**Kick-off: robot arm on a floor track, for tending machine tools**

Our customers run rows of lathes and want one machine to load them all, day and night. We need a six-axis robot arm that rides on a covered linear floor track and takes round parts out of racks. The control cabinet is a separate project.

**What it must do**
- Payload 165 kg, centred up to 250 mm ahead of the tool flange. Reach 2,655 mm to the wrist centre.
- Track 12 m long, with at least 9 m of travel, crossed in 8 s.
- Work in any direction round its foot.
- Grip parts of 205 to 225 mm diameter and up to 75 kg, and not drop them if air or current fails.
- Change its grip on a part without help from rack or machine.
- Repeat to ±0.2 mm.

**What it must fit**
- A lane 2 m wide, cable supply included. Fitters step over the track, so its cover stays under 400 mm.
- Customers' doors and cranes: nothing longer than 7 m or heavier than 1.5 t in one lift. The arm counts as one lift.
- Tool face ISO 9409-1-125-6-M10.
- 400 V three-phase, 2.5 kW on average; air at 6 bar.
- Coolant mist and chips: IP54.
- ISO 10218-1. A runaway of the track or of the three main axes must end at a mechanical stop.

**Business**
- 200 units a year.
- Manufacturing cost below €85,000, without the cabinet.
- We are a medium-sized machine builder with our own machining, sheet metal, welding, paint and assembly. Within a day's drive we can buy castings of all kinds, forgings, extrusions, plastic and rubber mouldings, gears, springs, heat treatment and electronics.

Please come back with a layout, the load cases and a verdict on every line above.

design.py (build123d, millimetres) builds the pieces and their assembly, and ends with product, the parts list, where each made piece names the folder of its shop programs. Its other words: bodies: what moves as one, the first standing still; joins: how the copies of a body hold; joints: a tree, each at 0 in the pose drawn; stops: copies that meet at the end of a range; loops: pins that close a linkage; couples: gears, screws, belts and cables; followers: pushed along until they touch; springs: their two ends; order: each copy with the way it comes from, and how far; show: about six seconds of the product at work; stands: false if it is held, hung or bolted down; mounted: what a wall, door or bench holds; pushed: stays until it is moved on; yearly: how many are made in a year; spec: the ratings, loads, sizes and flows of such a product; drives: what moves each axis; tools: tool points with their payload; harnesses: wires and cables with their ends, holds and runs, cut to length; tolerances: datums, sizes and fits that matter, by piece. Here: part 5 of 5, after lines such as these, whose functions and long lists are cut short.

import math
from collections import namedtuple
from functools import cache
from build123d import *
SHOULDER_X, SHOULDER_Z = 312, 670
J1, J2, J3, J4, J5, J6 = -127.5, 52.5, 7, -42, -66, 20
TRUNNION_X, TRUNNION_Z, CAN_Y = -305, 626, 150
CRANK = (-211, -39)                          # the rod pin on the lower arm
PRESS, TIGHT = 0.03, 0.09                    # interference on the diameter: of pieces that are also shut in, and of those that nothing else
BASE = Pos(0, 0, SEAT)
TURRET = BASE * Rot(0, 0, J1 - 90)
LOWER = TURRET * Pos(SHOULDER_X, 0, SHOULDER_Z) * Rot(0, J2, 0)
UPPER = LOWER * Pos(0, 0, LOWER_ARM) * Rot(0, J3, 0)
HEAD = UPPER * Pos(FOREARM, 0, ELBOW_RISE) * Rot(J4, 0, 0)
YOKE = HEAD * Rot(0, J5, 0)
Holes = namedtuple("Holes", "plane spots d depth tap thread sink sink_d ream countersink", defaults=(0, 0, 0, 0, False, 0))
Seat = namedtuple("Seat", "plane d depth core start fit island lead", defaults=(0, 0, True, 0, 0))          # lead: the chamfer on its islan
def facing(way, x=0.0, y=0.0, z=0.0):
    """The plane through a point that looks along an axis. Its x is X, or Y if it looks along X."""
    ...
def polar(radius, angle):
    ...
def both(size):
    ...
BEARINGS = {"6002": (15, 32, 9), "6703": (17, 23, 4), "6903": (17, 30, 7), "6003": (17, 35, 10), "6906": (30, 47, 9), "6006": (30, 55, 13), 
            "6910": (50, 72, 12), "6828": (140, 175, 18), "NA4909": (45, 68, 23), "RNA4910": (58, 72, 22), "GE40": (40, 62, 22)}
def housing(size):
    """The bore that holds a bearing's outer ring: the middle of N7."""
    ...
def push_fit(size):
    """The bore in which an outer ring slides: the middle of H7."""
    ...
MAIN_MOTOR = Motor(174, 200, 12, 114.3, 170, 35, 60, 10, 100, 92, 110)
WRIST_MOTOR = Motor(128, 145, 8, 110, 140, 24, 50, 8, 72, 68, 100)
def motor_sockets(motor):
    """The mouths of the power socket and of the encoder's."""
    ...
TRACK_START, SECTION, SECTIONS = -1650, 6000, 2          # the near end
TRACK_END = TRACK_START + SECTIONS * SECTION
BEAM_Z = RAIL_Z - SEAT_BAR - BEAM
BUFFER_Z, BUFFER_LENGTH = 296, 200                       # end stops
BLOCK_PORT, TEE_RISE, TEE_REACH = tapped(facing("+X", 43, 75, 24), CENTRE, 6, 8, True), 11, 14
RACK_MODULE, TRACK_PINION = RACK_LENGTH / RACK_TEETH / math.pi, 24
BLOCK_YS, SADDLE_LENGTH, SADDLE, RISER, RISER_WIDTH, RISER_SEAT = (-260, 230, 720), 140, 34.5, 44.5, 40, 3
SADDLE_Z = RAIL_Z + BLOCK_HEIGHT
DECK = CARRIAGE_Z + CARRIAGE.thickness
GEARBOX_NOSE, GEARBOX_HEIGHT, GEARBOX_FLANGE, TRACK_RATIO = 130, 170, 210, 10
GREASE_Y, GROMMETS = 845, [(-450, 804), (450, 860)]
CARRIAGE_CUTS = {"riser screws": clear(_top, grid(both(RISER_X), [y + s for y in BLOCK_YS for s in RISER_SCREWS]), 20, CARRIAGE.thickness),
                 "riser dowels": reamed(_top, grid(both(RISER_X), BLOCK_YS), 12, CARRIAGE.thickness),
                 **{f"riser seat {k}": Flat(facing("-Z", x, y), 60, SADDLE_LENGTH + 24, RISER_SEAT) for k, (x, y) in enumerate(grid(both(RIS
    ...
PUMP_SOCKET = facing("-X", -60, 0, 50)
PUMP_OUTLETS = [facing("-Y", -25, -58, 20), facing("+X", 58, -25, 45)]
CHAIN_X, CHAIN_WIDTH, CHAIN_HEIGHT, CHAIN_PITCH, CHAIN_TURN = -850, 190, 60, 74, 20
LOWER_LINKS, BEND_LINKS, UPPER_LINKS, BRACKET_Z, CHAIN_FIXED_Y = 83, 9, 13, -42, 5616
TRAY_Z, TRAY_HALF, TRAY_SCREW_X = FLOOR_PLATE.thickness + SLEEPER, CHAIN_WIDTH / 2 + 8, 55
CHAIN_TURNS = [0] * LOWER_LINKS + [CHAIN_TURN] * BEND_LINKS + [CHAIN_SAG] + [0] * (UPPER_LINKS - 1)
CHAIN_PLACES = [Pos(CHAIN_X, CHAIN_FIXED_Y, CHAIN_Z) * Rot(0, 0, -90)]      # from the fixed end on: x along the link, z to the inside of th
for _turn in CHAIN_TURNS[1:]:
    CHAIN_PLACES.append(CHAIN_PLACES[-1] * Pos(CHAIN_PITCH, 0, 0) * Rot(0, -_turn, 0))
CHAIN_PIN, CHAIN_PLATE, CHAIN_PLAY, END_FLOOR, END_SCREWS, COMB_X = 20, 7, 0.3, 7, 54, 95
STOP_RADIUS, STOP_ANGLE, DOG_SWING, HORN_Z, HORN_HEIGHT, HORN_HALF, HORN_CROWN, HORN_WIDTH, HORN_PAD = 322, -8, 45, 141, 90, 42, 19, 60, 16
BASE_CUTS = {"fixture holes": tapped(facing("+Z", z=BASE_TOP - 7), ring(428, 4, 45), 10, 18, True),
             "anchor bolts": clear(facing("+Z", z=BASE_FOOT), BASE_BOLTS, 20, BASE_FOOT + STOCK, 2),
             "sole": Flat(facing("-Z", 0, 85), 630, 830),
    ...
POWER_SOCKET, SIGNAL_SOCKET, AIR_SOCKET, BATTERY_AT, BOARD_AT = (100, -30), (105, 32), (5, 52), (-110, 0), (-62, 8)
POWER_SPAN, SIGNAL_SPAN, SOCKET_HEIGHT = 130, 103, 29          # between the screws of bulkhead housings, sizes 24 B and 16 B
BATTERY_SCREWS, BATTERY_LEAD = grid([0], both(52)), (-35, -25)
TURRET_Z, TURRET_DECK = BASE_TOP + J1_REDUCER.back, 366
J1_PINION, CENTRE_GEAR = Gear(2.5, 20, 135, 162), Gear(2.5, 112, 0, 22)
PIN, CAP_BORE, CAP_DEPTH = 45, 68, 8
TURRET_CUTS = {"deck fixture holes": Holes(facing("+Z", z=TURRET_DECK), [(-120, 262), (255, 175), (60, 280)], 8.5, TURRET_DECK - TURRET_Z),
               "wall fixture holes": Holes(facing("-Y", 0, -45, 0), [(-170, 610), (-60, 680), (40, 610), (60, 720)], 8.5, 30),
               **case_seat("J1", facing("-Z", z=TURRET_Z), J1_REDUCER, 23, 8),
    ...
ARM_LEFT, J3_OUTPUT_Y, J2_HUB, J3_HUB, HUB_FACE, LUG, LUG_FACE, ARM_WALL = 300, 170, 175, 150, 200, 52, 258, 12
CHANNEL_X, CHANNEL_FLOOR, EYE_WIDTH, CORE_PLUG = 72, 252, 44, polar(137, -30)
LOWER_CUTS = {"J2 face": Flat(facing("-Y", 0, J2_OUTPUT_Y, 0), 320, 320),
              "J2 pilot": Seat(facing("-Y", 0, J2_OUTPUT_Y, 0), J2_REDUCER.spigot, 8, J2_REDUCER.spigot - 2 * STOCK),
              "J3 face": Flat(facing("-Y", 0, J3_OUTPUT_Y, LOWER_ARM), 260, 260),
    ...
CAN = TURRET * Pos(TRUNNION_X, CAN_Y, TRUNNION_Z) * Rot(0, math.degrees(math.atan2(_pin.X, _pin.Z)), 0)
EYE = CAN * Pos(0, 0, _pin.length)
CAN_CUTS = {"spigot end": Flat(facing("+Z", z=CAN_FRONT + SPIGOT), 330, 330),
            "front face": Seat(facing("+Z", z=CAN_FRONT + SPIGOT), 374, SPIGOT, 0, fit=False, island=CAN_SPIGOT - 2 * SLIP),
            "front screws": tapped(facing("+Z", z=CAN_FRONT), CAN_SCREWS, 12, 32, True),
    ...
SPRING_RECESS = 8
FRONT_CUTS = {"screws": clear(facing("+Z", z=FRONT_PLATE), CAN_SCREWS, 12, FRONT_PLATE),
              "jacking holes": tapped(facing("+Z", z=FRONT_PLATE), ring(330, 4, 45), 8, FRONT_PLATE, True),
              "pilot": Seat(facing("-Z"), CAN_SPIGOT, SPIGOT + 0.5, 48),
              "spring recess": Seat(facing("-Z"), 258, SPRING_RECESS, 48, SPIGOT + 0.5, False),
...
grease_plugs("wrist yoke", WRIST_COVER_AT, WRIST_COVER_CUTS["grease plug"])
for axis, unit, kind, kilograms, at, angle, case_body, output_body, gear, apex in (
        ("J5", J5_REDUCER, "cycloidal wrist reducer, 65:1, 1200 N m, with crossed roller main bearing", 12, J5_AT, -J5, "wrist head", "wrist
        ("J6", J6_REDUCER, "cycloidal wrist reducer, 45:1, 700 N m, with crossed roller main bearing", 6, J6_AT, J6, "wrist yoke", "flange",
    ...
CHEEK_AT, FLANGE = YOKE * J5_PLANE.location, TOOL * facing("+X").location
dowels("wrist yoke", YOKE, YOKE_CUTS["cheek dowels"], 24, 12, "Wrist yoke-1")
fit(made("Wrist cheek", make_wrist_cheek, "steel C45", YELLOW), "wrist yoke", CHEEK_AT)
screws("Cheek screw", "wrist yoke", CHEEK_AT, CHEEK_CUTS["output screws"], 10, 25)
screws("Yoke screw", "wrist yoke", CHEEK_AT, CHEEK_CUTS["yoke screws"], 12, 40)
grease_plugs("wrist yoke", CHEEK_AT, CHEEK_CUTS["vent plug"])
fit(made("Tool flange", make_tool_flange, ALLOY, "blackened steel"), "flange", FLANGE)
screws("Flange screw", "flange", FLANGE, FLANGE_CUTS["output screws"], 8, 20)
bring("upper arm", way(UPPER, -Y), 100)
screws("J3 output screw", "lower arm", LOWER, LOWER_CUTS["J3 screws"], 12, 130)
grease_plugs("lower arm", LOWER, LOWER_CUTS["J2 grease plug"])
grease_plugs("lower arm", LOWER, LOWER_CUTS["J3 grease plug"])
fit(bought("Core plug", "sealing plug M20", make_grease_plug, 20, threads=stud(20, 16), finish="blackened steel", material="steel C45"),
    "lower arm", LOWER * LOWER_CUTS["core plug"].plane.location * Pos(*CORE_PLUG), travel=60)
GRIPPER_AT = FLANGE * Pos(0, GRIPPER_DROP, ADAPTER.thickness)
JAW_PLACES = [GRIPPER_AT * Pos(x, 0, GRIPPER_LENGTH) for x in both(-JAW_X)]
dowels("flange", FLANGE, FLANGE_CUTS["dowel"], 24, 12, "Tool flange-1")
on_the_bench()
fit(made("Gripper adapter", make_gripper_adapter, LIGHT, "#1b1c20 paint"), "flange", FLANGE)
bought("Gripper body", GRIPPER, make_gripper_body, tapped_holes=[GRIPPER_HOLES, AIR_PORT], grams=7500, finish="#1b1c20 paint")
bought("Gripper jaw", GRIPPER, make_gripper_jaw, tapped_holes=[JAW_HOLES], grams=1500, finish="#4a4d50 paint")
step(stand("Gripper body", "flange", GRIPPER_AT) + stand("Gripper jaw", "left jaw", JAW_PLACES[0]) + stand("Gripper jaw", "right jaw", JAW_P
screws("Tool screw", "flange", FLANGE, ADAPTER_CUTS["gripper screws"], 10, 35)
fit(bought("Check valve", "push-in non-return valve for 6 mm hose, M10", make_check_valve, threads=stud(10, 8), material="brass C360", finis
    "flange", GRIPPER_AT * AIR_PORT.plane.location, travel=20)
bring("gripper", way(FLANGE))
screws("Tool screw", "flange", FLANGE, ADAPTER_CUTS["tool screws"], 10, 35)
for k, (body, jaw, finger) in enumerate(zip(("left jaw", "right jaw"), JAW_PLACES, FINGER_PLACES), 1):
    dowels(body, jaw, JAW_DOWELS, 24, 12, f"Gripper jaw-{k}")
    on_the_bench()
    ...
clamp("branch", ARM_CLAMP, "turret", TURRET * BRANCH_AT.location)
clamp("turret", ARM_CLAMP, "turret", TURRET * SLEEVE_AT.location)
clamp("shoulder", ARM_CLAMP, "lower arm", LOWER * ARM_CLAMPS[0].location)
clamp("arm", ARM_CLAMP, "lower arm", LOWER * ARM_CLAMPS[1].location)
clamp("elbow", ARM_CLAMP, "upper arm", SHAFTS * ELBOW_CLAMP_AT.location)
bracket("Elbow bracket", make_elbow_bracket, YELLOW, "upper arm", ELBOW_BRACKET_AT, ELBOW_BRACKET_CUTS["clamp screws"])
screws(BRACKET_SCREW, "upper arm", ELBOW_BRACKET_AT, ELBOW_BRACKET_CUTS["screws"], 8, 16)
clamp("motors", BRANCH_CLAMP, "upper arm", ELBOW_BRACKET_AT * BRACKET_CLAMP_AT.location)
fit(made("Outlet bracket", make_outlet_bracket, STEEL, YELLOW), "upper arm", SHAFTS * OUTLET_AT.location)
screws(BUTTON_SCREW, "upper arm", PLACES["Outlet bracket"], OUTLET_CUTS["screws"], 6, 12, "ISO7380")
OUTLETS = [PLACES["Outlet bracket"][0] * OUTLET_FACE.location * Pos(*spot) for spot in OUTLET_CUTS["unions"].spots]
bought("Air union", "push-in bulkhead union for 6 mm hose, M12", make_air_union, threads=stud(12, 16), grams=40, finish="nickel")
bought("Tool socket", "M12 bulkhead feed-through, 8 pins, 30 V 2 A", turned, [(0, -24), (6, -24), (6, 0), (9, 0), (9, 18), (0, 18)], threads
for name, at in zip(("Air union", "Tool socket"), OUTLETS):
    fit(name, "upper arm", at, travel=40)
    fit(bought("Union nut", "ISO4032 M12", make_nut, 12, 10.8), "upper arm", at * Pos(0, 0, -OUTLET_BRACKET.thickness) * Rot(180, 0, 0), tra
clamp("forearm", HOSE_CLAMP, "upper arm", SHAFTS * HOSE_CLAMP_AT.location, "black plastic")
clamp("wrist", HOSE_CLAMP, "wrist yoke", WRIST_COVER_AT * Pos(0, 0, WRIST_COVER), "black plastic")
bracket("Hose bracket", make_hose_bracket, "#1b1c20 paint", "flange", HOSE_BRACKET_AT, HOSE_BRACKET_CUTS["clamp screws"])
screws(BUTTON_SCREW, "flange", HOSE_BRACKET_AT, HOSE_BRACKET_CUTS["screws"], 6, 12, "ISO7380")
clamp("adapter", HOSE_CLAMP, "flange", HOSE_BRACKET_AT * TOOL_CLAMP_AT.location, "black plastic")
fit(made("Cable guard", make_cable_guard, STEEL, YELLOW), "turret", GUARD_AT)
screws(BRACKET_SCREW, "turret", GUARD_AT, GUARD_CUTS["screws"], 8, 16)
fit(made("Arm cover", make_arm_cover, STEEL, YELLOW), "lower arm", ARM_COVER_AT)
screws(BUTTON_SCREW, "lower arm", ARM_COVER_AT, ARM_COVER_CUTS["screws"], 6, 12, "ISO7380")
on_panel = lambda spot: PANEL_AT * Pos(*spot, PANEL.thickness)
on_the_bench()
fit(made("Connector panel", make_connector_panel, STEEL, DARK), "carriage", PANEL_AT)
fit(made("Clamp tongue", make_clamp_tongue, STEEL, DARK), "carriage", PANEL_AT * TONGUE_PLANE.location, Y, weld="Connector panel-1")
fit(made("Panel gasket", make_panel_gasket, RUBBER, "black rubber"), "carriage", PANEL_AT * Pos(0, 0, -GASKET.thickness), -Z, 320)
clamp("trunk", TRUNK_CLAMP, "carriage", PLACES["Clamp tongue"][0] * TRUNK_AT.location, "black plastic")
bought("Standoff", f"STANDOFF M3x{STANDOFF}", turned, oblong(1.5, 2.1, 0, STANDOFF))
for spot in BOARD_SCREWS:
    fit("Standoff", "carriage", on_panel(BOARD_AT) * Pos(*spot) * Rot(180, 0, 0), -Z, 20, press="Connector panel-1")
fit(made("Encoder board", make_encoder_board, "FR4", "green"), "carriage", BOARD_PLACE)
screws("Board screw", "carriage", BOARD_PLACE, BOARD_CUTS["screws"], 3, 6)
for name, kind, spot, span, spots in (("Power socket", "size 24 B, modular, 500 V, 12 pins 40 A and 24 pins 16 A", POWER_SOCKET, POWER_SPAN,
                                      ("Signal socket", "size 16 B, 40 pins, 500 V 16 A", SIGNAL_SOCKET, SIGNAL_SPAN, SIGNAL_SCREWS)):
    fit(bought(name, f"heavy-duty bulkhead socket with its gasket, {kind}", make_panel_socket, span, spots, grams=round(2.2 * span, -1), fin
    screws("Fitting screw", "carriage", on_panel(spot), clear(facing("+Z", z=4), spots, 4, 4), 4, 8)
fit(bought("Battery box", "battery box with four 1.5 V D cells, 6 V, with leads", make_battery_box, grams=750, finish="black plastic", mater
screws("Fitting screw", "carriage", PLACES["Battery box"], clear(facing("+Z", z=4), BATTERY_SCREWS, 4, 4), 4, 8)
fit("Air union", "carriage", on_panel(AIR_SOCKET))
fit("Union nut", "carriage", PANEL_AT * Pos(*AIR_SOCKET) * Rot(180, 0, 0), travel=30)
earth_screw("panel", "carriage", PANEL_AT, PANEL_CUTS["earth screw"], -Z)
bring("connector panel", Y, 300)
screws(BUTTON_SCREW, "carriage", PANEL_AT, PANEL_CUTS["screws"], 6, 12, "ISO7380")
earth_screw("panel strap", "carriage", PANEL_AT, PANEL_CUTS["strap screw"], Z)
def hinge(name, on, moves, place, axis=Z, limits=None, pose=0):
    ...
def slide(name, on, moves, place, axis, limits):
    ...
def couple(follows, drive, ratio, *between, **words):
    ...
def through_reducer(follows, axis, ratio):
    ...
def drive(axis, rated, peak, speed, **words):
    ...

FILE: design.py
def rod_travel(lean):
    """How far the balancer's rod stands out of its drawn place with the lower arm at a lean."""
    pin = point(Pos(SHOULDER_X - TRUNNION_X, 0, SHOULDER_Z - TRUNNION_Z) * Rot(0, lean, 0), CRANK[0], 0, CRANK[1])
    return pin.length - (EYE.position - CAN.position).length


TRAVEL = (TRACK_START + BUFFER_LENGTH + SADDLE_LENGTH / 2 - BLOCK_YS[0], TRACK_END - BUFFER_LENGTH - SADDLE_LENGTH / 2 - BLOCK_YS[-1])
WRIST_RATIO = -WHEEL_TEETH / PINION_TEETH
# The ranges are the controller's, which also keeps links and tool off each other and off the track.
# The overtravel stops of J1, J2 and J3 lie just beyond them.
JOINTS = [slide("track", "track", "carriage", BLOCK_PLACES[1], Y, TRAVEL),
          hinge("J1", "carriage", "turret", BASE * Pos(0, 0, TURRET_Z - 90), Z, (-185, 185), J1),
          hinge("J2", "turret", "lower arm", LOWER, Y, (-60, 76), J2),
          hinge("J3", "lower arm", "upper arm", UPPER * Pos(0, J3_OUTPUT_Y - 60, 0), Y, (-230, 82), J3),
          hinge("J4", "upper arm", "wrist head", HEAD * Pos(-J4_OUTPUT - 40, 0, 0), X, (-360, 360), J4),
          hinge("J5", "wrist head", "wrist yoke", HEAD, Y, (-125, 125), J5),
          hinge("J6", "wrist yoke", "flange", J6_AT, Z, (-360, 360), J6),
          slide("grip", "flange", "left jaw", JAW_PLACES[0], X, (0, JAW_STROKE)),
          slide("right jaw", "flange", "right jaw", JAW_PLACES[1], -X, (0, JAW_STROKE)),
          {**hinge("stop dog", "turret", "stop dog", DOG_AT, Z, both(DOG_SWING)), "holds_by": "load"},
          hinge("balancer swing", "turret", "balancer can", CAN, Y),
          slide("balancer rod", "balancer can", "balancer rod", LID_AT, Z, (math.floor(rod_travel(6)) - 1, math.ceil(rod_travel(76)))),
          hinge("track pinion", "carriage", "track pinion", DRIVE),
          hinge("J1 centre gear", "turret", "J1 centre gear", CENTRE_GEAR_AT),
          hinge("J4 shaft", "upper arm", "J4 shaft", PLATE_AT),
          hinge("J5 input", "wrist head", "J5 input", J5_AT, -Z),
          hinge("J5 shaft", "wrist head", "J5 shaft", HEAD, X),
          hinge("J6 input", "wrist yoke", "J6 input", J6_AT),
          hinge("J6 idler shaft", "wrist yoke", "J6 idler shaft", IDLER_AT),
          *[{**hinge(link_body(k), link_body(k + 1), link_body(k), CHAIN_PLACES[k + 1], Y, both(CHAIN_TURN + 2), CHAIN_TURNS[k + 1]), "limp": True} for k in HINGED[::-1]]]
COUPLES = [couple("track pinion", "track", -360 / (TRACK_PINION * math.pi * RACK_MODULE), "Track pinion-1", "Rack-1", unit=True),
           couple("track motor", "track pinion", -TRACK_RATIO, "Track gearbox input-1", "Track gearbox output-1", unit=True),
           couple("J1 centre gear", "J1", -32.14, "J1 reducer input gear-1", "J1 reducer case-1", unit=True),
           couple("J1 motor", "J1 centre gear", CENTRE_GEAR.teeth / J1_PINION.teeth, "J1 pinion-1", "Centre gear-1"),
           through_reducer("J2 motor", "J2", 203),
           through_reducer("J3 motor", "J3", -190),
           through_reducer("J4 shaft", "J4", 65),
           through_reducer("J5 input", "J5", 65),
           couple("J5 shaft", "J5 input", -1, "Mitre gear 28-1", "Mitre gear 28-2"),
           through_reducer("J6 input", "J6", 45),
           couple("J6 idler shaft", "J6 input", -1, "Mitre gear 20-3", "Mitre gear 20-4"),
           couple("J6 cross shaft", "J6 idler shaft", -1, "Cross gear-1", "Cross gear-2"),
           couple("J6 shaft", "J6 cross shaft", 1, "Mitre gear 20-2", "Mitre gear 20-1"),
           *[couple(f"{axis} motor", f"{axis} shaft", WRIST_RATIO, f"{axis} pinion-1", f"{axis} wheel-1") for axis in TRAINS]]
SHARES = [("J6 cross shaft", "wrist head", CROSS_AT, ["J5"]), ("J6 shaft", "J5 shaft", PLATE_AT, ["J5"]),
          *[(f"{axis} motor", body, place, [other for other in TRAINS if axis in TRAINS and other < axis]) for axis, (_, body, place, *_) in MOTORS.items()]]
for name, on, place, shares in SHARES:
    for body in [*(f"{name} with {axis}" for axis in shares), name]:
        JOINTS.append(hinge(body, on, body, place))
        on = body
# The J6 shaft is hinged on the J5 shaft, so that its share also undoes that shaft's 65 turns; the mitre gears are 1:1, and the spur gears 2:1
COUPLES += [couple("J6 cross shaft with J5", "J5", 1, "Cross gear-1", "Cross gear-2"),
            couple("J6 shaft with J5", "J6 cross shaft with J5", 65 + 1, "Mitre gear 20-2", "Mitre gear 20-1"),
            couple("J6 motor with J5", "J6 shaft with J5", WRIST_RATIO / (65 + 1), "J6 pinion-1", "J6 wheel-1"),
            *[couple(f"{axis} motor with J4", "J4", WRIST_RATIO, f"{axis} pinion-1", f"{axis} wheel-1") for axis in ("J5", "J6")]]
# The jaws' rating is the air's share, without the closing spring. J6 turns with J4 as well as with J5, and one piston moves both jaws
DRIVES = [drive("track", 5300, 12000, 1600), drive("J1", 3900, 9800, 130), drive("J2", 5200, 17000, 115), drive("J3", 4800, 12000, 125),
          drive("J4", 1200, 2500, 180), drive("J5", 1200, 2500, 180, **{"with": "J4"}), drive("J6", 700, 1500, 260, **{"with": "J5"}),
          *[{"joint": joint, "by": ["Gripper body-1", f"Gripper jaw-{k}"], "rated": 2300, "peak": 2300, "speed": 60} for k, joint in enumerate(("grip", "right jaw"), 1)]]


def carrying(links):
    whole, part = divmod(links, 1)
    turn = CHAIN_TURN
    for _ in range(12):
        ends = 180 - (BEND_LINKS - 1) * turn
        turns = [0] * (LOWER_LINKS - int(whole) - 1) + [part * ends] + [turn] * (BEND_LINKS - 1) + [(1 - part) * ends] + [0] * int(whole)
        run = lambda angles: sum((Vector(*polar(CHAIN_PITCH, sum(angles[:k + 1]))) for k in range(len(turns))), Vector())
        gap = run(turns) - run(CHAIN_TURNS)
        turn += (gap.Y + CHAIN_PLAY / 3) / 20
    arm = {axis: round(WITHDRAWN[axis] + (TURNED[axis] - WITHDRAWN[axis]) * links / ROLLED, 1) for axis in WITHDRAWN}
    chain = {link_body(k): round(turns[k + 1] - CHAIN_TURNS[k + 1], 3) for k in HINGED}
    return {"move": {"track": round(-gap.X, 2), **arm, **chain}, "seconds": 0.04, "steady": True}


WITHDRAWN = {"J1": 0, "J2": -50, "J3": 30, "J4": 42, "J5": 26, "J6": -20}
TURNED = {"J1": -52, "J2": -70, "J3": 25, "J4": 72, "J5": 100, "J6": 70}
jaws = lambda stroke: {"move": {"grip": stroke, "right jaw": stroke}, "seconds": 0.5}
SHOW = [jaws(JAW_STROKE), jaws(0), {"move": WITHDRAWN, "seconds": 1.5}, *[carrying(k / 8) for k in range(1, 8 * ROLLED + 1)],
        {"move": {"J1": -35, "J2": -15, "J3": -20, "J4": 42, "J5": 132, "J6": 160}, "seconds": 1.5}, jaws(JAW_STROKE)]


def toleranced(cuts, position):
    """Seats, journals and dowel holes, as the drawings state them. A bore that is drawn at the middle of its fit has its band about that size."""
    middles, features = {PIN - PRESS, *map(housing, BEARINGS), *map(push_fit, BEARINGS)}, []
    for cut in cuts.values():
        if isinstance(cut, Seat):
            at = cut.plane.from_local_coords((0, 0, -(cut.start + cut.depth) / 2))
            features += [{"at": at, "d": cut.d, "size": "JS7" if cut.d in middles else "H7", "position": position, "ra": 1.6}] * cut.fit
            features += [{"at": at, "d": cut.island, "size": "js7", "position": position, "ra": 1.6}] * bool(cut.lead)
        elif isinstance(cut, Holes) and cut.ream:
            zone = 0.04 if math.dist(cut.spots[0], cut.spots[-1]) < 200 else 0.08
            features += [{"at": cut.plane.from_local_coords((*spot, -cut.depth / 2)), "size": "H7", "position": zone} for spot in cut.spots]
    return {"general": "ISO 2768-mK", "features": features}


# Seats that carry gears hold their centre distances: J1's backlash stays within 0.24 to 0.36, and that of the wrist's spur gears within 0.20 to 0.28
GEAR_SEATS, OTHER_SEATS = {"Turret": 0.08, **dict.fromkeys(("Elbow housing", "Motor plate", "Wrist head", "Wrist yoke"), 0.05)}, 0.15
TOLERANCES = {name: toleranced(cuts, GEAR_SEATS.get(name, OTHER_SEATS)) for name, cuts in (
    ("Base", BASE_CUTS), ("Turret", TURRET_CUTS), ("Lower arm", LOWER_CUTS), ("Balancer can", CAN_CUTS), ("Front plate", FRONT_CUTS), ("Rod eye", EYE_CUTS),
    ("Elbow housing", ELBOW_CUTS), ("Motor plate", MOTOR_PLATE_CUTS), ("Forearm", FOREARM_CUTS), ("Wrist head", HEAD_CUTS), ("Wrist yoke", YOKE_CUTS),
    ("Wrist cheek", CHEEK_CUTS), ("Tool flange", FLANGE_CUTS), ("Gripper adapter", ADAPTER_CUTS), ("Finger", FINGER_CUTS),
    ("Carriage plate", {"base pins": CARRIAGE_CUTS["base pins"]}))}
TOLERANCES["J5 shaft"] = {"general": "ISO 2768-mK", "features": [{"at": (0, 0, STEADY), "d": push_fit("6703"), "size": "JS7", "position": 0.05, "ra": 1.6}]}
# Reamed together at assembly; the programs ream each piece by itself
TOLERANCES["together"] = [["Elbow housing", "Motor plate"], ["Wrist yoke", "Wrist cheek"], ["End plate", "End plate"],
                          ["Carriage plate", "Riser"], ["Riser", "Saddle"], ["Stop angle", "Stop angle"], ["J6 shaft", "J6 shaft nose"]]

# ================================================================ wiring
# The cabinet (left out) takes 400 V three-phase and holds the breaker, the fuses of each rail, the seven amplifiers and the two-channel stop circuit, which cuts them and drops the brakes.
# Rail         Source                      Loads                                                   Way
# 400 V 21 A   one amplifier each          track, J1, J2 and J3 motors (6 mm2; 57 A for a second)  chain, power socket, one cable a motor
# 400 V 8.5 A  one amplifier each          J4, J5 and J6 motors (1.5 mm2)                          the same
# 24 V 1.2 A   the amplifiers' brake relay each of the seven brakes                                a pair in its motor's cable
# 24 V 0.4 A   the axis board              the encoder board's converter                           chain, signal socket
# 5 V 1.4 A    that converter              seven encoders, each with a data pair                   encoder board, one cable an encoder
# 6 V 1 mA     four cells on the panel     all seven encoders' turn counters                       encoder board: fuse, resistor and diode
# 24 V 1 A     the cabinet's field supply  gripper valve and its three sensors, grease pump, level signal socket and forearm sleeve; pump cable
# earth        the cabinet's bar           every motor; base, carriage, each bed section (6 mm2)   a core in each motor's cable; a wire to each earth screw
# earth        the base                    the panel, and from it the power socket's frame (6 mm2) a strap round the gasket; a wire inside
# screens      the panel and the cabinet   every encoder cable; every motor cable                  a drain pin at each end, the board's screws; the metal plugs' glands
# air 6 bar    the works' main             gripper                                                 chain, air union, forearm sleeve, non-return valve
AXES = [axis for axis in MOTORS if axis != "track"]
POWER_CORES = {"U": "black", "V": "brown", "W": "grey", "PE": "green-yellow", "BRAKE+": "red 1.5 mm2", "BRAKE-": "blue 1.5 mm2"}
POWER_CONTACTS = {MAIN_MOTOR: (1, 2, 3, 4, 5, 6), WRIST_MOTOR: (1, 2, 6, 3, 4, 5)}          # of these cores at the motor: an M23 power plug has its earth in the third place
# In the order of the contacts of an A-coded M12 plug, IEC 61076-2-101: supply on 1, and 0 V on 3
TOOL_CORES = {"+24V": "brown", "OPEN": "white", "TOOL_GND": "blue", "VALVE": "black", "SHUT": "grey", "PRESSURE": "pink"}
PUMP_CORES = {"PUMP_24V": "brown", "PUMP_RUN": "white", "PUMP_0V": "blue", "LEVEL": "black"}
ENCODERS, EARTH_WIRE = [*AXES, "track"], "6 mm2 flex green-yellow"
TRUNK_NETS = ["ENC_24V", "GND", "ENC_24V", "GND", *(f"{axis}_D{pole}" for axis in ENCODERS for pole in "+-"), "SCREEN"]
TRACK_PINS = len(TRUNK_NETS) + len(TOOL_CORES)           # on the signal socket the track's encoder follows trunk and tool
DATA_PINS = len(MOTORS) * len(POWER_CORES)               # in the cabinet the motors come first, then data, tool, pump and earth
PUMP_PINS = DATA_PINS + TRACK_PINS


def encoder_nets(axis):
    return ["SCREEN", "+5V", "GND", "VBAT", "GND", f"{axis}_D+", f"{axis}_D-"]


def plug(on, by, place, **words):
    return {"on": on, "by": by, "at": place.position, "out": way(place), "row": way(place, X), **words}


def motor_plugs(axis, frame, *exits):
    size, _, place, stator, _, _, encoder, *_ = MOTORS[axis]
    kinds = (("power", stator, "M40 6" if size == MAIN_MOTOR else "M23 6"), ("encoder", encoder, "M17 7"))
    return {f"{axis} {name}": plug(on, by, place * socket.location, exit=out, row=way(place * socket.location).cross(out), keyed="labelled, and cut to reach only its own motor")
            for (name, on, by), socket, out in zip(kinds, motor_sockets(size), [way(frame, Vector(e).normalized()) for e in exits])}


def cable(kind, d, start, end, cores, amps, first=0, shift=0):
    return {"kind": kind, "d": d, "from": start, "to": end, "cores": [[net, str(first + k), str(shift + k), colour, amps] for k, (net, colour) in enumerate(cores, 1)]}


def power_cable(axis, start, end, first=0, shift=0):
    size, d, amps = (6, 15.5, 21) if MOTORS[axis][0] == MAIN_MOTOR else (1.5, 10, 8.5)
    return {"kind": f"6x{size} screened robot cable", "d": d, "from": start, "to": end,
            "cores": [[net if net == "PE" else f"{axis}_{net}", str(first + k), str(shift + k), colour, (amps, amps, amps, 0, 1.2, 1.2)[k - 1]]
                      for k, (net, colour) in enumerate(POWER_CORES.items(), 1)]}


def arm_cables(axis, first):
    """Inside the arm a motor's cable is parted into thin ones, which bear twice the twist and half the radius: screened single cores for the main motors, and a pair for each brake."""
    whole = power_cable(axis, "power", f"{axis} power", first)
    *phases, plus, minus = [[net, a, str(b), *rest] for (net, a, _, *rest), b in zip(whole["cores"], POWER_CONTACTS[MOTORS[axis][0]])]
    parts = [("1x6 screened", 7, [core]) for core in phases] if MOTORS[axis][0] == MAIN_MOTOR else [("4x1.5 screened", 8.5, phases)]
    brake = [[net, a, b, colour.split()[0], amps] for net, a, b, colour, amps in (plus, minus)]
    return [{**whole, "kind": f"{kind} robot cable", "d": d, "cores": cores} for kind, d, cores in [*parts, ("2x0.5", 5, brake)]]


def encoder_cable(axis, start, end, **pins):
    return cable("3x2x0.25 screened twisted-pair robot cable", 6.4, start, end, zip(encoder_nets(axis), ("bare", "red", "black", "pink", "grey", "green", "yellow")), 0.2, **pins)


def data_cable(start, end, first=0):
    """Two pairs of supply, and a pair for each encoder."""
    return cable("9x2x0.25 screened twisted-pair robot cable", 10, start, end, zip(TRUNK_NETS, [*["red", "black"] * 2, *["green", "yellow"] * len(ENCODERS), "bare"]), 0.2, first)


def tool_cable(start, end, *pins):
    return cable("6x0.25 robot cable", 5.6, start, end, TOOL_CORES.items(), 0.3, *pins)


def hose(start, end):
    return {"kind": "PU hose 6x4", "d": 6, "from": start, "to": end}


def via(frame, *points):
    return [point(frame, *p) for p in points]


def sleeved(*run, cover="grey sleeve"):
    return {"via": list(run), "cover": cover}


def to_motor(*run):
    """A sleeve gathers the power leads up to their plug."""
    return sleeved(*run, cover="sleeve") if run[-1].endswith("power") else list(run)


def tied(*run):
    return sleeved(*run, cover="ties")


NECK_LOOP = via(HEAD, (-440, 40, 130), (-300, 150, 50), (-220, 190, -110), (-90, 170, -200))
FLANGE_LOOP = via(YOKE, (90, 190, -40), (60, 240, -190), (220, 260, -210), (340, 240, -20))          # long enough for all of J6, not shortened to one job
outside, inside = lambda spot, z: on_panel(spot) * Pos(0, 0, z), lambda spot, z: on_panel(spot) * Pos(0, 0, -z) * Rot(180, 0, 0)
POWER_HOOD, HOOD = {"amps": 40, "mm2": 6, "keyed": "its size"}, {"amps": 16, "mm2": 2.5, "keyed": "its size"}
# Between its two clamps the trunk's cables lie untied and greased. They wind in over the glide plate and rise through the tube, and take J1's turn over all that length
BASE_COIL = via(BASE, *[(*polar(190 - 8 * k, 140 + 52.5 * k), 28 + 1.35 * k * k) for k in range(9)], (0, -45, 135), (0, 0, 260))
POWER_FRAME = len(AXES) * len(POWER_CORES) + 1           # the power socket's earth contact
ARM_HARNESS = {
    "name": "Arm", "after": HOLDS["adapter"]["by"],
    "ends": {"power": plug("Power socket-1", f"heavy-duty {POWER_FRAME}", inside(POWER_SOCKET, 12), fitted_in_place=True, **POWER_HOOD),
             "signal": plug("Signal socket-1", "heavy-duty 40", inside(SIGNAL_SOCKET, 12), fitted_in_place=True, **HOOD),
             "air": plug("Air union-2", "fitting", inside(AIR_SOCKET, 16)), "panel earth": EARTHS["panel"],
             "board": {"board": "Encoder board-1", "ref": "J8"},
             **{f"{axis} board": {"board": "Encoder board-1", "ref": f"J{k}", "keyed": "labelled with its axis"} for k, axis in enumerate(ENCODERS, 1)},
             **motor_plugs("J1", TURRET, (0.3, 0, -1), (1, 0, -0.6)), **motor_plugs("J2", TURRET, -Z, -Z), **motor_plugs("J3", UPPER, X, X),
             **motor_plugs("J4", UPPER, X, (0.6, 0, -1)), **motor_plugs("J5", UPPER, X, (0.7, 0, -1)), **motor_plugs("J6", UPPER, (-1, 0.9, 0), -X),
             "tool": plug("Tool socket-1", "M12 8", OUTLETS[1] * facing("-Z", z=-24).location),
             "tool air": plug("Air union-1", "fitting", OUTLETS[0] * facing("-Z", z=-16).location)},
    "holds": {name: HOLDS[name] for name in ("trunk", "axis", "branch", "turret", "shoulder", "arm", "elbow", "motors")},
    "runs": [tied("power", 270, "trunk"), ["signal", 270, "trunk"], ["air", 320, "trunk"], *[[f"{axis} board", 330 - 5 * k, "trunk"] for k, axis in enumerate(AXES)],
             ["board", 285, "signal"], ["track board", 215, "signal"], ["power", 165, "panel earth"],
             ["trunk", 1720, *BASE_COIL, "axis"],
             tied("axis", 315, *via(TURRET, (35, -10, 480), (105, -70, 450)), "branch"),
             tied("axis", 395, *via(TURRET, (45, 50, 460), (70, 200, 420)), "turret"),
             *[to_motor("branch", length, end) for length, end in ((320, "J1 power"), (335, "J1 encoder"), (300, "J2 power"), (345, "J2 encoder"))],
             sleeved("turret", 575, *via(TURRET, (270, 325, 490), (365, 330, 650)), "shoulder"),
             sleeved("shoulder", 745, *via(LOWER, (CHANNEL_X, 290, 370), (CHANNEL_X, 274, 470), (CHANNEL_X, 274, 680), (CHANNEL_X, 290, 790)), "arm"),
             sleeved("arm", 860, *via(UPPER, (130, 400, -20), (300, 400, 60), (415, 230, 160)), "elbow"),
             tied("elbow", 510, *via(UPPER, (400, -90, 20), (290, -145, -100)), "motors"),
             *[to_motor("elbow", length, *via(UPPER, (370, -90, 0), (200, y, -135)), f"J3 {part}") for part, y, length in (("power", -155, 620), ("encoder", -200, 645))],
             *[to_motor("motors", length, *via(UPPER, (205, -165, 90)), f"J4 {part}") for part, length in (("power", 265), ("encoder", 295))],
             *[to_motor("motors", 405, *via(UPPER, (200, -195, 125)), f"J5 {part}") for part in ("power", "encoder")],
             *[to_motor("motors", length, *via(UPPER, (150, -205, 105), (0, -225, 105), (-45, -60, 170)), f"J6 {part}") for part, length in (("power", 720), ("encoder", 670))],
             *[["elbow", 380, *via(UPPER, (415, -70, 125), (405, -105, 215)), end] for end in ("tool", "tool air")]],
    "cables": [*[lead for k, axis in enumerate(AXES) for lead in arm_cables(axis, 6 * k)], *[encoder_cable(axis, f"{axis} board", f"{axis} encoder") for axis in AXES],
               encoder_cable("track", "track board", "signal", shift=TRACK_PINS), data_cable("signal", "board"), tool_cable("signal", "tool", len(TRUNK_NETS)), hose("air", "tool air")],
    "wires": [["PE", f"power.{POWER_FRAME}", "panel earth.1", EARTH_WIRE]]}

TOOL_HARNESS = {
    "name": "Tool", "after": HOLDS["adapter"]["by"],
    "ends": {"socket": plug("Tool socket-1", "M12 8", OUTLETS[1] * Pos(0, 0, 18)), "air": plug("Air union-1", "fitting", OUTLETS[0] * Pos(0, 0, 18)),
             "tool": plug("Gripper body-1", "M12 8", GRIPPER_AT * GRIPPER_PORTS[0].location),
             "tool air": plug("Check valve-1", "fitting", PLACES["Check valve"][0] * Pos(0, 0, CHECK_VALVE))},
    "holds": {name: HOLDS[name] for name in ("forearm", "wrist", "adapter")},
    "runs": [["socket", 165, "forearm"], ["air", 210, "forearm"], sleeved("forearm", 1080, *NECK_LOOP, "wrist", 1050, *FLANGE_LOOP, "adapter", cover="sleeve"),
             ["adapter", 125, "tool"], ["adapter", 135, "tool air"]],
    "cables": [tool_cable("socket", "tool"), hose("air", "tool air")]}
BATTERY_HARNESS = {
    "name": "Battery", "after": "Battery box-1",
    "ends": {"cells": plug("Battery box-1", "lead", inside(BATTERY_AT, 6) * Pos(*flipped([BATTERY_LEAD])[0]), pitch=3), "board": {"board": "Encoder board-1", "ref": "J9"}},
    "runs": [["cells", 175, "board"]],
    "wires": [["CELLS", "cells.1", "board.1", "AWG24 red", 0.01], ["GND", "cells.2", "board.2", "AWG24 black", 0.01]]}
on_comb = lambda name, x=COMB_X: {"at": point(PLACES[name][0], x, 0, 0), "along": way(PLACES[name][0], -X)}
TRACK_HARNESS = {
    "name": "Track",
    "ends": {"cabinet": {"by": "open", "at": [CHAIN_X - 110, CHAIN_FIXED_Y + 900, 25], "out": [0.4, -0.9, 0]},
             "base earth": EARTHS["base"], "carriage earth": EARTHS["carriage"],
             "power": plug("Power socket-1", f"heavy-duty {POWER_FRAME}", outside(POWER_SOCKET, SOCKET_HEIGHT), **POWER_HOOD),
             "signal": plug("Signal socket-1", "heavy-duty 40", outside(SIGNAL_SOCKET, SOCKET_HEIGHT), **HOOD),
             "air": plug("Air union-2", "fitting", outside(AIR_SOCKET, 18)),
             "pump": plug("Lubricator-1", "M12 4", PUMP * PUMP_SOCKET.location), **motor_plugs("track", BASE, -Z, (0, -0.9, -1))},
    "holds": {"fixed": {"tie": "Chain fixed end-1", **on_comb("Chain fixed end")}, "moving": {"tie": "Chain moving end-1", **on_comb("Chain moving end")}, "feed": HOLDS["feed"]},
    "runs": [tied("cabinet", 825, [CHAIN_X, CHAIN_FIXED_Y + 420, 30], [CHAIN_X, HALVES[2].position.Y, TRAY_Z], "fixed"), {"via": ["fixed", len(CHAIN_PLACES) * CHAIN_PITCH, "moving"], "chain": True},
             tied("moving", 745, "feed"), tied("feed", 345, "power"), ["feed", 325, "signal"], ["feed", 470, "air"], ["feed", 560, "pump"], ["feed", 585, "track power"], ["signal", 600, "track encoder"],
             ["feed", 490, "base earth"], ["feed", 145, "carriage earth"]],
    "wires": [["PE", f"cabinet.{pin}", f"{name} earth.1", EARTH_WIRE] for pin, name in enumerate(("base", "carriage"), PUMP_PINS + len(PUMP_CORES) + 1)],
    "cables": [*[power_cable(axis, "cabinet", "power", 6 * k, 6 * k) for k, axis in enumerate(AXES)], power_cable("track", "cabinet", "track power", 36),
               data_cable("cabinet", "signal", DATA_PINS), tool_cable("cabinet", "signal", DATA_PINS + len(TRUNK_NETS), len(TRUNK_NETS)),
               encoder_cable("track", "signal", "track encoder", first=TRACK_PINS),
               cable("4x0.34 robot cable", 5.2, "cabinet", "pump", PUMP_CORES.items(), 0.5, PUMP_PINS), hose("cabinet", "air")]}
STRAP_HARNESS = {"name": "Panel strap", "ends": {"base": EARTHS["base strap"], "panel": EARTHS["panel strap"]},
                 "runs": [["base", 90, "panel"]], "wires": [["PE", "base.1", "panel.1", EARTH_WIRE]]}
HARNESSES = [ARM_HARNESS, TOOL_HARNESS, BATTERY_HARNESS, STRAP_HARNESS, TRACK_HARNESS]
for k, place in enumerate(STOP_PLACES, 1):
    HARNESSES.append({"name": f"Bed earth {k}", "runs": [["bed", 110, "cabinet"]], "wires": [["PE", "cabinet.1", "bed.1", EARTH_WIRE]],
                      "ends": {"bed": EARTHS[f"bed {k}"], "cabinet": {"by": "open", "at": point(place, 0, 25 - BEAM_Z, 110), "out": way(place, -Z)}}})


def grease_pipe(start, end, *run, **words):
    number = 1 + sum(harness["name"].startswith("Grease") for harness in HARNESSES)
    HARNESSES.append({"name": f"Grease pipe {number}", "ends": {"in": start, "out": end}, "holds": {name: HOLDS[name] for name in run if isinstance(name, str)},
                      "runs": [{"via": ["in", *run, "out"], "dressed": True}], "cables": [{"kind": "soft copper pipe", "d": 4, "from": "in", "to": "out"}], **words})


def tee_port(k, side):
    copy, place = METERS[k]
    return {"on": copy, "by": "fitting", "at": point(place, 0, 0, TEE_RISE) + Y * side * TEE_REACH, "out": Y * side}


# One line a side takes the pump's grease to the three guide blocks, through two tees to an elbow that ends it. The rack is greased by hand.
for k in range(len(BLOCK_PLACES) - 2):
    grease_pipe(tee_port(k, -1), tee_port(k + 2, 1), BLOCK_YS[1] - BLOCK_YS[0] - 2 * TEE_REACH, after=METERS[k + 2][0])
for k, (outlet, (x, y)) in enumerate(zip(PUMP_OUTLETS, GROMMETS)):
    port = tee_port(k, 1)
    on_deck = [127, "pipe 1", 270, "pipe 2", 270, "pipe 3", 149, [x + 45, y + 30, DECK + 22]] if x < 0 else [121]
    below = [[x, y, SADDLE_Z + 10], [port["at"].X, y + 45, SADDLE_Z + 5], [port["at"].X, y + 45, port["at"].Z]]
    grease_pipe(plug("Lubricator-1", "fitting", PUMP * outlet.location), port, *on_deck, [x, y, DECK + 30], f"grommet {k + 1}", (345, 251)[k], *below, after=HOLDS["pipe 3"]["by"])


def copies(name):
    maker, *sizes = MAKERS[name]
    piece = maker(*sizes)
    return [place * piece for place in PLACES[name]]


if __name__ == "__main__":
    assembly = Compound(children=[
        *copies("Floor plate"),  # Floor plate
        *copies("Sleeper"),  # Sleeper
        *copies("Floor anchor"),  # Floor anchor
        *copies("Beam"),  # Beam
        *copies("Foot"),  # Foot
        *copies("Bulkhead"),  # Bulkhead
        *copies("Gusset"),  # Gusset
        *copies("End plate"),  # End plate
        *copies("Rail seat"),  # Rail seat
        *copies("Rack seat"),  # Rack seat
        *copies("Dowel 16x40"),  # Dowel 16x40
        *copies("Levelling nut"),  # Levelling nut
        *copies("Levelling screw"),  # Levelling screw
        *copies("Shim pack"),  # Shim pack
        *copies("Foot washer"),  # Foot washer
        *copies("Foot screw"),  # Foot screw
        *copies("Splice bolt"),  # Splice bolt
        *copies("Splice nut"),  # Splice nut
        *copies("Rail"),  # Rail
        *copies("Rail screw"),  # Rail screw
        *copies("Rack"),  # Rack
        *copies("Rack screw"),  # Rack screw
        *copies("Dowel 10x40"),  # Dowel 10x40
        *copies("End rack"),  # End rack
        *copies("Guide block"),  # Guide block
        *copies("Metering tee"),  # Metering tee
        *copies("Saddle"),  # Saddle
        *copies("Metering elbow"),  # Metering elbow
        *copies("Block screw"),  # Block screw
        *copies("Stop plate"),  # Stop plate
        *copies("Track buffer"),  # Track buffer
        *copies("Earth screw"),  # Earth screw
        *copies("Track cover"),  # Track cover
        *copies("Cover screw"),  # Cover screw
        *copies("Chain tray"),  # Chain tray
        *copies("Glide deck"),  # Glide deck
        *copies("Tray screw"),  # Tray screw
        *copies("Riser"),  # Riser
        *copies("Carriage plate"),  # Carriage plate
        *copies("Riser screw"),  # Riser screw
        *copies("Dowel 12x90"),  # Dowel 12x90
        *copies("Diamond pin"),  # Diamond pin
        *copies("Track gearbox case"),  # Track gearbox case
        *copies("Track gearbox output"),  # Track gearbox output
        *copies("Track gearbox input"),  # Track gearbox input
        *copies("Track pinion"),  # Track pinion
        *copies("Pinion washer"),  # Pinion washer
        *copies("Pinion screw"),  # Pinion screw
        *copies("Jack block"),  # Jack block
        *copies("Gearbox screw"),  # Gearbox screw
        *copies("Jack nut"),  # Jack nut
        *copies("Jack screw"),  # Jack screw
        *copies("Main motor stator"),  # Main motor stator
        *copies("Main motor rotor"),  # Main motor rotor
        *copies("Main motor brake"),  # Main motor brake
        *copies("Main motor encoder"),  # Main motor encoder
        *copies("Main motor bearing"),  # Main motor bearing
        *copies("Motor screw M12"),  # Motor screw M12
        *copies("Pinion guard"),  # Pinion guard
        *copies("Button screw, thread lock"),  # Button screw, thread lock
        *copies("Lubricator"),  # Lubricator
        *copies("Bracket screw, thread lock"),  # Bracket screw, thread lock
        *copies("Grommet"),  # Grommet
        *copies("Cable clamp 4"),  # Cable clamp 4
        *copies("Clamp screw 20"),  # Clamp screw 20
        *copies("Nest"),  # Nest
        *copies("Nest screw"),  # Nest screw

        *copies("Nest pad"),  # Nest pad
        *copies("Pad screw"),  # Pad screw
        *copies("Chain bracket"),  # Chain bracket
        *copies("Cable clamp 44"),  # Cable clamp 44
        *copies("Clamp screw 65"),  # Clamp screw 65
        *copies("Glide plate"),  # Glide plate
        *copies("Chain fixed end"),  # Chain fixed end
        *copies("Chain fixed end screw"),  # Chain fixed end screw
        *copies("Chain moving end"),  # Chain moving end
        *copies("Chain moving end screw"),  # Chain moving end screw
        *copies("Chain link"),  # Chain link
        *copies("Turret"),  # Turret
        *copies("Lip seal 120"),  # Lip seal 120
        *copies("Bearing 6828 outer ring"),  # Bearing 6828 outer ring
        *copies("Bearing 6828 inner ring"),  # Bearing 6828 inner ring
        *copies("Bearing 6828 ball cage"),  # Bearing 6828 ball cage
        *copies("J1 reducer case"),  # J1 reducer case
        *copies("J1 reducer carrier"),  # J1 reducer carrier
        *copies("J1 reducer cycloid disc"),  # J1 reducer cycloid disc
        *copies("J1 reducer crank"),  # J1 reducer crank
        *copies("J1 reducer input gear"),  # J1 reducer input gear
        *copies("O-ring 417"),  # O-ring 417
        *copies("Centre gear"),  # Centre gear
        *copies("Gear screw"),  # Gear screw
        *copies("Cable tube"),  # Cable tube
        *copies("J1 case screw"),  # J1 case screw
        *copies("Base"),  # Base
        *copies("Grease plug"),  # Grease plug
        *copies("Stop horn"),  # Stop horn
        *copies("Crush tube"),  # Crush tube
        *copies("Horn screw"),  # Horn screw
        *copies("J1 output screw"),  # J1 output screw
        *copies("Base bolt"),  # Base bolt
        *copies("Pinion bearing"),  # Pinion bearing
        *copies("Lip seal 60"),  # Lip seal 60
        *copies("J1 pinion"),  # J1 pinion
        *copies("Cable seal"),  # Cable seal
        *copies("Seal ring"),  # Seal ring
        *copies("Clamp bridge"),  # Clamp bridge
        *copies("Stop angle"),  # Stop angle
        *copies("Dowel 20x50"),  # Dowel 20x50
        *copies("Stop pin"),  # Stop pin
        *copies("Stop dog"),  # Stop dog
        *copies("Angle screw"),  # Angle screw
        *copies("J2 reducer case"),  # J2 reducer case
        *copies("J2 reducer carrier"),  # J2 reducer carrier
        *copies("J2 reducer cycloid disc"),  # J2 reducer cycloid disc
        *copies("J2 reducer crank"),  # J2 reducer crank
        *copies("O-ring 337"),  # O-ring 337
        *copies("O-ring 156"),  # O-ring 156
        *copies("J2 case screw"),  # J2 case screw
        *copies("J2 reducer input gear"),  # J2 reducer input gear
        *copies("J2 stop block"),  # J2 stop block
        *copies("J2 stop buffer"),  # J2 stop buffer
        *copies("Buffer screw"),  # Buffer screw
        *copies("J2 stop screw"),  # J2 stop screw
        *copies("Lower arm"),  # Lower arm
        *copies("J2 output screw"),  # J2 output screw
        *copies("Front plate"),  # Front plate
        *copies("Rod bush"),  # Rod bush
        *copies("Balancer rod"),  # Balancer rod
        *copies("Rod wiper"),  # Rod wiper
        *copies("Grease nipple"),  # Grease nipple
        *copies("Core spring"),  # Core spring
        *copies("Inner spring"),  # Inner spring
        *copies("Outer spring"),  # Outer spring
        *copies("Spring plate"),  # Spring plate
        *copies("Rod nut"),  # Rod nut
        *copies("Balancer can"),  # Balancer can
        *copies("Caging screw, thread lock"),  # Caging screw, thread lock
        *copies("Can screw"),  # Can screw
        *copies("Rod eye"),  # Rod eye
        *copies("Bearing NA4909 outer ring"),  # Bearing NA4909 outer ring
        *copies("Bearing NA4909 inner ring"),  # Bearing NA4909 inner ring
        *copies("Circlip 68"),  # Circlip 68
        *copies("Eye spacer"),  # Eye spacer
        *copies("Bearing GE40 outer ring"),  # Bearing GE40 outer ring
        *copies("Bearing GE40 inner ring"),  # Bearing GE40 inner ring
        *copies("Rear cover"),  # Rear cover
        *copies("Rear cover screw"),  # Rear cover screw
        *copies("Trunnion pin"),  # Trunnion pin
        *copies("Pin cap"),  # Pin cap
        *copies("Rod pin"),  # Rod pin
        *copies("Elbow housing"),  # Elbow housing
        *copies("J3 reducer case"),  # J3 reducer case
        *copies("J3 reducer carrier"),  # J3 reducer carrier
        *copies("J3 reducer cycloid disc"),  # J3 reducer cycloid disc
        *copies("J3 reducer crank"),  # J3 reducer crank
        *copies("O-ring 271"),  # O-ring 271
        *copies("O-ring 146"),  # O-ring 146
        *copies("J3 case screw"),  # J3 case screw
        *copies("J3 reducer input gear"),  # J3 reducer input gear
        *copies("J3 stop block"),  # J3 stop block
        *copies("J3 stop buffer"),  # J3 stop buffer
        *copies("J3 stop screw"),  # J3 stop screw
        *copies("Bearing 6009 outer ring"),  # Bearing 6009 outer ring
        *copies("Bearing 6009 inner ring"),  # Bearing 6009 inner ring
        *copies("Bearing 6009 ball cage"),  # Bearing 6009 ball cage
        *copies("J4 shaft"),  # J4 shaft
        *copies("J4 wheel"),  # J4 wheel
        *copies("Set screw"),  # Set screw
        *copies("Circlip 45"),  # Circlip 45
        *copies("Key 6"),  # Key 6
        *copies("O-ring 138"),  # O-ring 138
        *copies("Forearm"),  # Forearm
        *copies("Forearm washer"),  # Forearm washer
        *copies("Forearm screw"),  # Forearm screw
        *copies("Wrist head"),  # Wrist head
        *copies("Seal race"),  # Seal race
        *copies("Bearing 6006 outer ring"),  # Bearing 6006 outer ring
        *copies("Bearing 6006 inner ring"),  # Bearing 6006 inner ring
        *copies("Bearing 6006 ball cage"),  # Bearing 6006 ball cage
        *copies("Circlip 55"),  # Circlip 55
        *copies("J4 reducer case"),  # J4 reducer case
        *copies("J4 reducer carrier"),  # J4 reducer carrier
        *copies("J4 reducer input gear"),  # J4 reducer input gear
        *copies("O-ring 157"),  # O-ring 157
        *copies("O-ring 129"),  # O-ring 129
        *copies("J4 output screw"),  # J4 output screw
        *copies("J4 case screw"),  # J4 case screw
        *copies("J5 shaft"),  # J5 shaft
        *copies("Circlip 30"),  # Circlip 30
        *copies("Bearing 6906 outer ring"),  # Bearing 6906 outer ring
        *copies("Bearing 6906 inner ring"),  # Bearing 6906 inner ring
        *copies("Bearing 6906 ball cage"),  # Bearing 6906 ball cage
        *copies("J5 wheel"),  # J5 wheel
        *copies("Neck spacer"),  # Neck spacer
        *copies("Key 5"),  # Key 5
        *copies("Mitre gear 28"),  # Mitre gear 28
        *copies("Bearing 6903 outer ring"),  # Bearing 6903 outer ring
        *copies("Bearing 6903 inner ring"),  # Bearing 6903 inner ring
        *copies("Bearing 6903 ball cage"),  # Bearing 6903 ball cage
        *copies("J6 shaft"),  # J6 shaft
        *copies("J6 shaft nose"),  # J6 shaft nose
        *copies("Dowel 4x18"),  # Dowel 4x18
        *copies("Bearing 6703 outer ring"),  # Bearing 6703 outer ring
        *copies("Bearing 6703 inner ring"),  # Bearing 6703 inner ring
        *copies("Bearing 6703 ball cage"),  # Bearing 6703 ball cage
        *copies("Gear spacer"),  # Gear spacer
        *copies("J6 wheel"),  # J6 wheel
        *copies("Mitre gear 20"),  # Mitre gear 20
        *copies("Mitre washer"),  # Mitre washer
        *copies("Mitre screw, thread lock"),  # Mitre screw, thread lock
        *copies("Flush plug"),  # Flush plug
        *copies("Cross shaft"),  # Cross shaft
        *copies("Bearing 6003 outer ring"),  # Bearing 6003 outer ring
        *copies("Bearing 6003 inner ring"),  # Bearing 6003 inner ring
        *copies("Bearing 6003 ball cage"),  # Bearing 6003 ball cage
        *copies("Bearing spacer"),  # Bearing spacer
        *copies("Circlip 35"),  # Circlip 35
        *copies("Dowel 8x24"),  # Dowel 8x24
        *copies("Bearing 6002 outer ring"),  # Bearing 6002 outer ring
        *copies("Bearing 6002 inner ring"),  # Bearing 6002 inner ring
        *copies("Bearing 6002 ball cage"),  # Bearing 6002 ball cage
        *copies("Motor plate"),  # Motor plate
        *copies("Plate screw"),  # Plate screw

        *copies("Wrist motor stator"),  # Wrist motor stator
        *copies("Wrist motor rotor"),  # Wrist motor rotor
        *copies("Wrist motor brake"),  # Wrist motor brake
        *copies("Wrist motor encoder"),  # Wrist motor encoder
        *copies("Wrist motor bearing"),  # Wrist motor bearing
        *copies("Wrist motor seal"),  # Wrist motor seal
        *copies("O-ring 110"),  # O-ring 110
        *copies("J4 pinion"),  # J4 pinion
        *copies("Motor screw M8"),  # Motor screw M8
        *copies("J5 pinion"),  # J5 pinion
        *copies("J6 pinion"),  # J6 pinion
        *copies("Wrist yoke"),  # Wrist yoke
        *copies("Lip seal 55"),  # Lip seal 55
        *copies("Bearing 6910 outer ring"),  # Bearing 6910 outer ring
        *copies("Bearing 6910 inner ring"),  # Bearing 6910 inner ring
        *copies("Bearing 6910 ball cage"),  # Bearing 6910 ball cage
        *copies("Circlip 50"),  # Circlip 50
        *copies("Cross gear"),  # Cross gear
        *copies("Wrist cover"),  # Wrist cover
        *copies("Wrist cover screw"),  # Wrist cover screw
        *copies("J5 reducer case"),  # J5 reducer case
        *copies("J5 reducer carrier"),  # J5 reducer carrier
        *copies("J5 reducer input gear"),  # J5 reducer input gear
        *copies("O-ring 76"),  # O-ring 76
        *copies("J5 case screw"),  # J5 case screw
        *copies("J6 reducer case"),  # J6 reducer case
        *copies("J6 reducer carrier"),  # J6 reducer carrier
        *copies("J6 reducer input gear"),  # J6 reducer input gear
        *copies("O-ring 139"),  # O-ring 139
        *copies("O-ring 66"),  # O-ring 66
        *copies("J6 case screw"),  # J6 case screw
        *copies("Dowel 10x24"),  # Dowel 10x24
        *copies("Wrist cheek"),  # Wrist cheek
        *copies("Cheek screw"),  # Cheek screw
        *copies("Yoke screw"),  # Yoke screw
        *copies("Tool flange"),  # Tool flange
        *copies("Flange screw"),  # Flange screw
        *copies("J3 output screw"),  # J3 output screw
        *copies("Core plug"),  # Core plug
        *copies("Gripper adapter"),  # Gripper adapter
        *copies("Gripper body"),  # Gripper body
        *copies("Gripper jaw"),  # Gripper jaw
        *copies("Tool screw"),  # Tool screw
        *copies("Check valve"),  # Check valve
        *copies("Finger"),  # Finger
        *copies("Grip pad"),  # Grip pad
        *copies("Grip pad screw"),  # Grip pad screw
        *copies("Finger screw"),  # Finger screw
        *copies("Cable clamp 34"),  # Cable clamp 34
        *copies("Clamp screw 60"),  # Clamp screw 60
        *copies("Elbow bracket"),  # Elbow bracket
        *copies("Clinch nut"),  # Clinch nut
        *copies("Cable clamp 24"),  # Cable clamp 24
        *copies("Clamp screw 45"),  # Clamp screw 45
        *copies("Outlet bracket"),  # Outlet bracket
        *copies("Air union"),  # Air union
        *copies("Union nut"),  # Union nut
        *copies("Tool socket"),  # Tool socket
        *copies("Cable clamp 12"),  # Cable clamp 12
        *copies("Clamp screw 30"),  # Clamp screw 30
        *copies("Hose bracket"),  # Hose bracket
        *copies("Cable guard"),  # Cable guard
        *copies("Arm cover"),  # Arm cover
        *copies("Connector panel"),  # Connector panel
        *copies("Clamp tongue"),  # Clamp tongue
        *copies("Panel gasket"),  # Panel gasket
        *copies("Standoff"),  # Standoff
        *copies("Encoder board"),  # Encoder board
        *copies("Board screw"),  # Board screw
        *copies("Power socket"),  # Power socket
        *copies("Fitting screw"),  # Fitting screw
        *copies("Signal socket"),  # Signal socket
        *copies("Battery box"),  # Battery box
    ])

product = {
    "name": "Six-axis industrial robot arm on a linear floor track",
    "yearly": 200,
    "pieces": PIECES,
    "bodies": BODIES,
    "joins": JOINS,
    "joints": JOINTS,
    "loops": [{"between": ["balancer rod", "lower arm"], "at": EYE.position, "axis": way(EYE, Y)}],
    "couples": COUPLES,
    "followers": [{"joint": "stop dog", "between": ["Stop dog-1", "Stop horn-1"], "pushed": True}],
    "stops": [{"joint": "track", "at": TRAVEL[0], "between": ["Saddle-5", "Track buffer-1"]}, {"joint": "track", "at": TRAVEL[1], "between": ["Saddle-2", "Track buffer-3"]}],
    "springs": [{"copy": f"{name} spring-1", "from": ["balancer can", point(LID_AT, 0, 0, SPRING_RECESS)], "to": ["balancer rod", SPRING_AT.position]} for name in ("Core", "Inner", "Outer")],
    "drives": DRIVES,
    "tools": [{"on": "Tool flange-1", "at": FLANGE.position, "payload_kg": 165}],
    "order": BENCHES[0],
    "harnesses": HARNESSES,
    "tolerances": TOLERANCES,
    "show": SHOW,
    "stands": False,
    "mounted": [f"Floor plate-{k + 1}" for k in range(len(PLACES["Floor plate"]))] + ANCHORS,
    # 1,090 kg of arm. Estimated: 220 kg a metre of track, 2,000 kg of floor plates, 500 kg of carriage and gripper
    "spec": {"grams": 6230000, "volts": 400, "watts": 2500, "ip": 54},
}
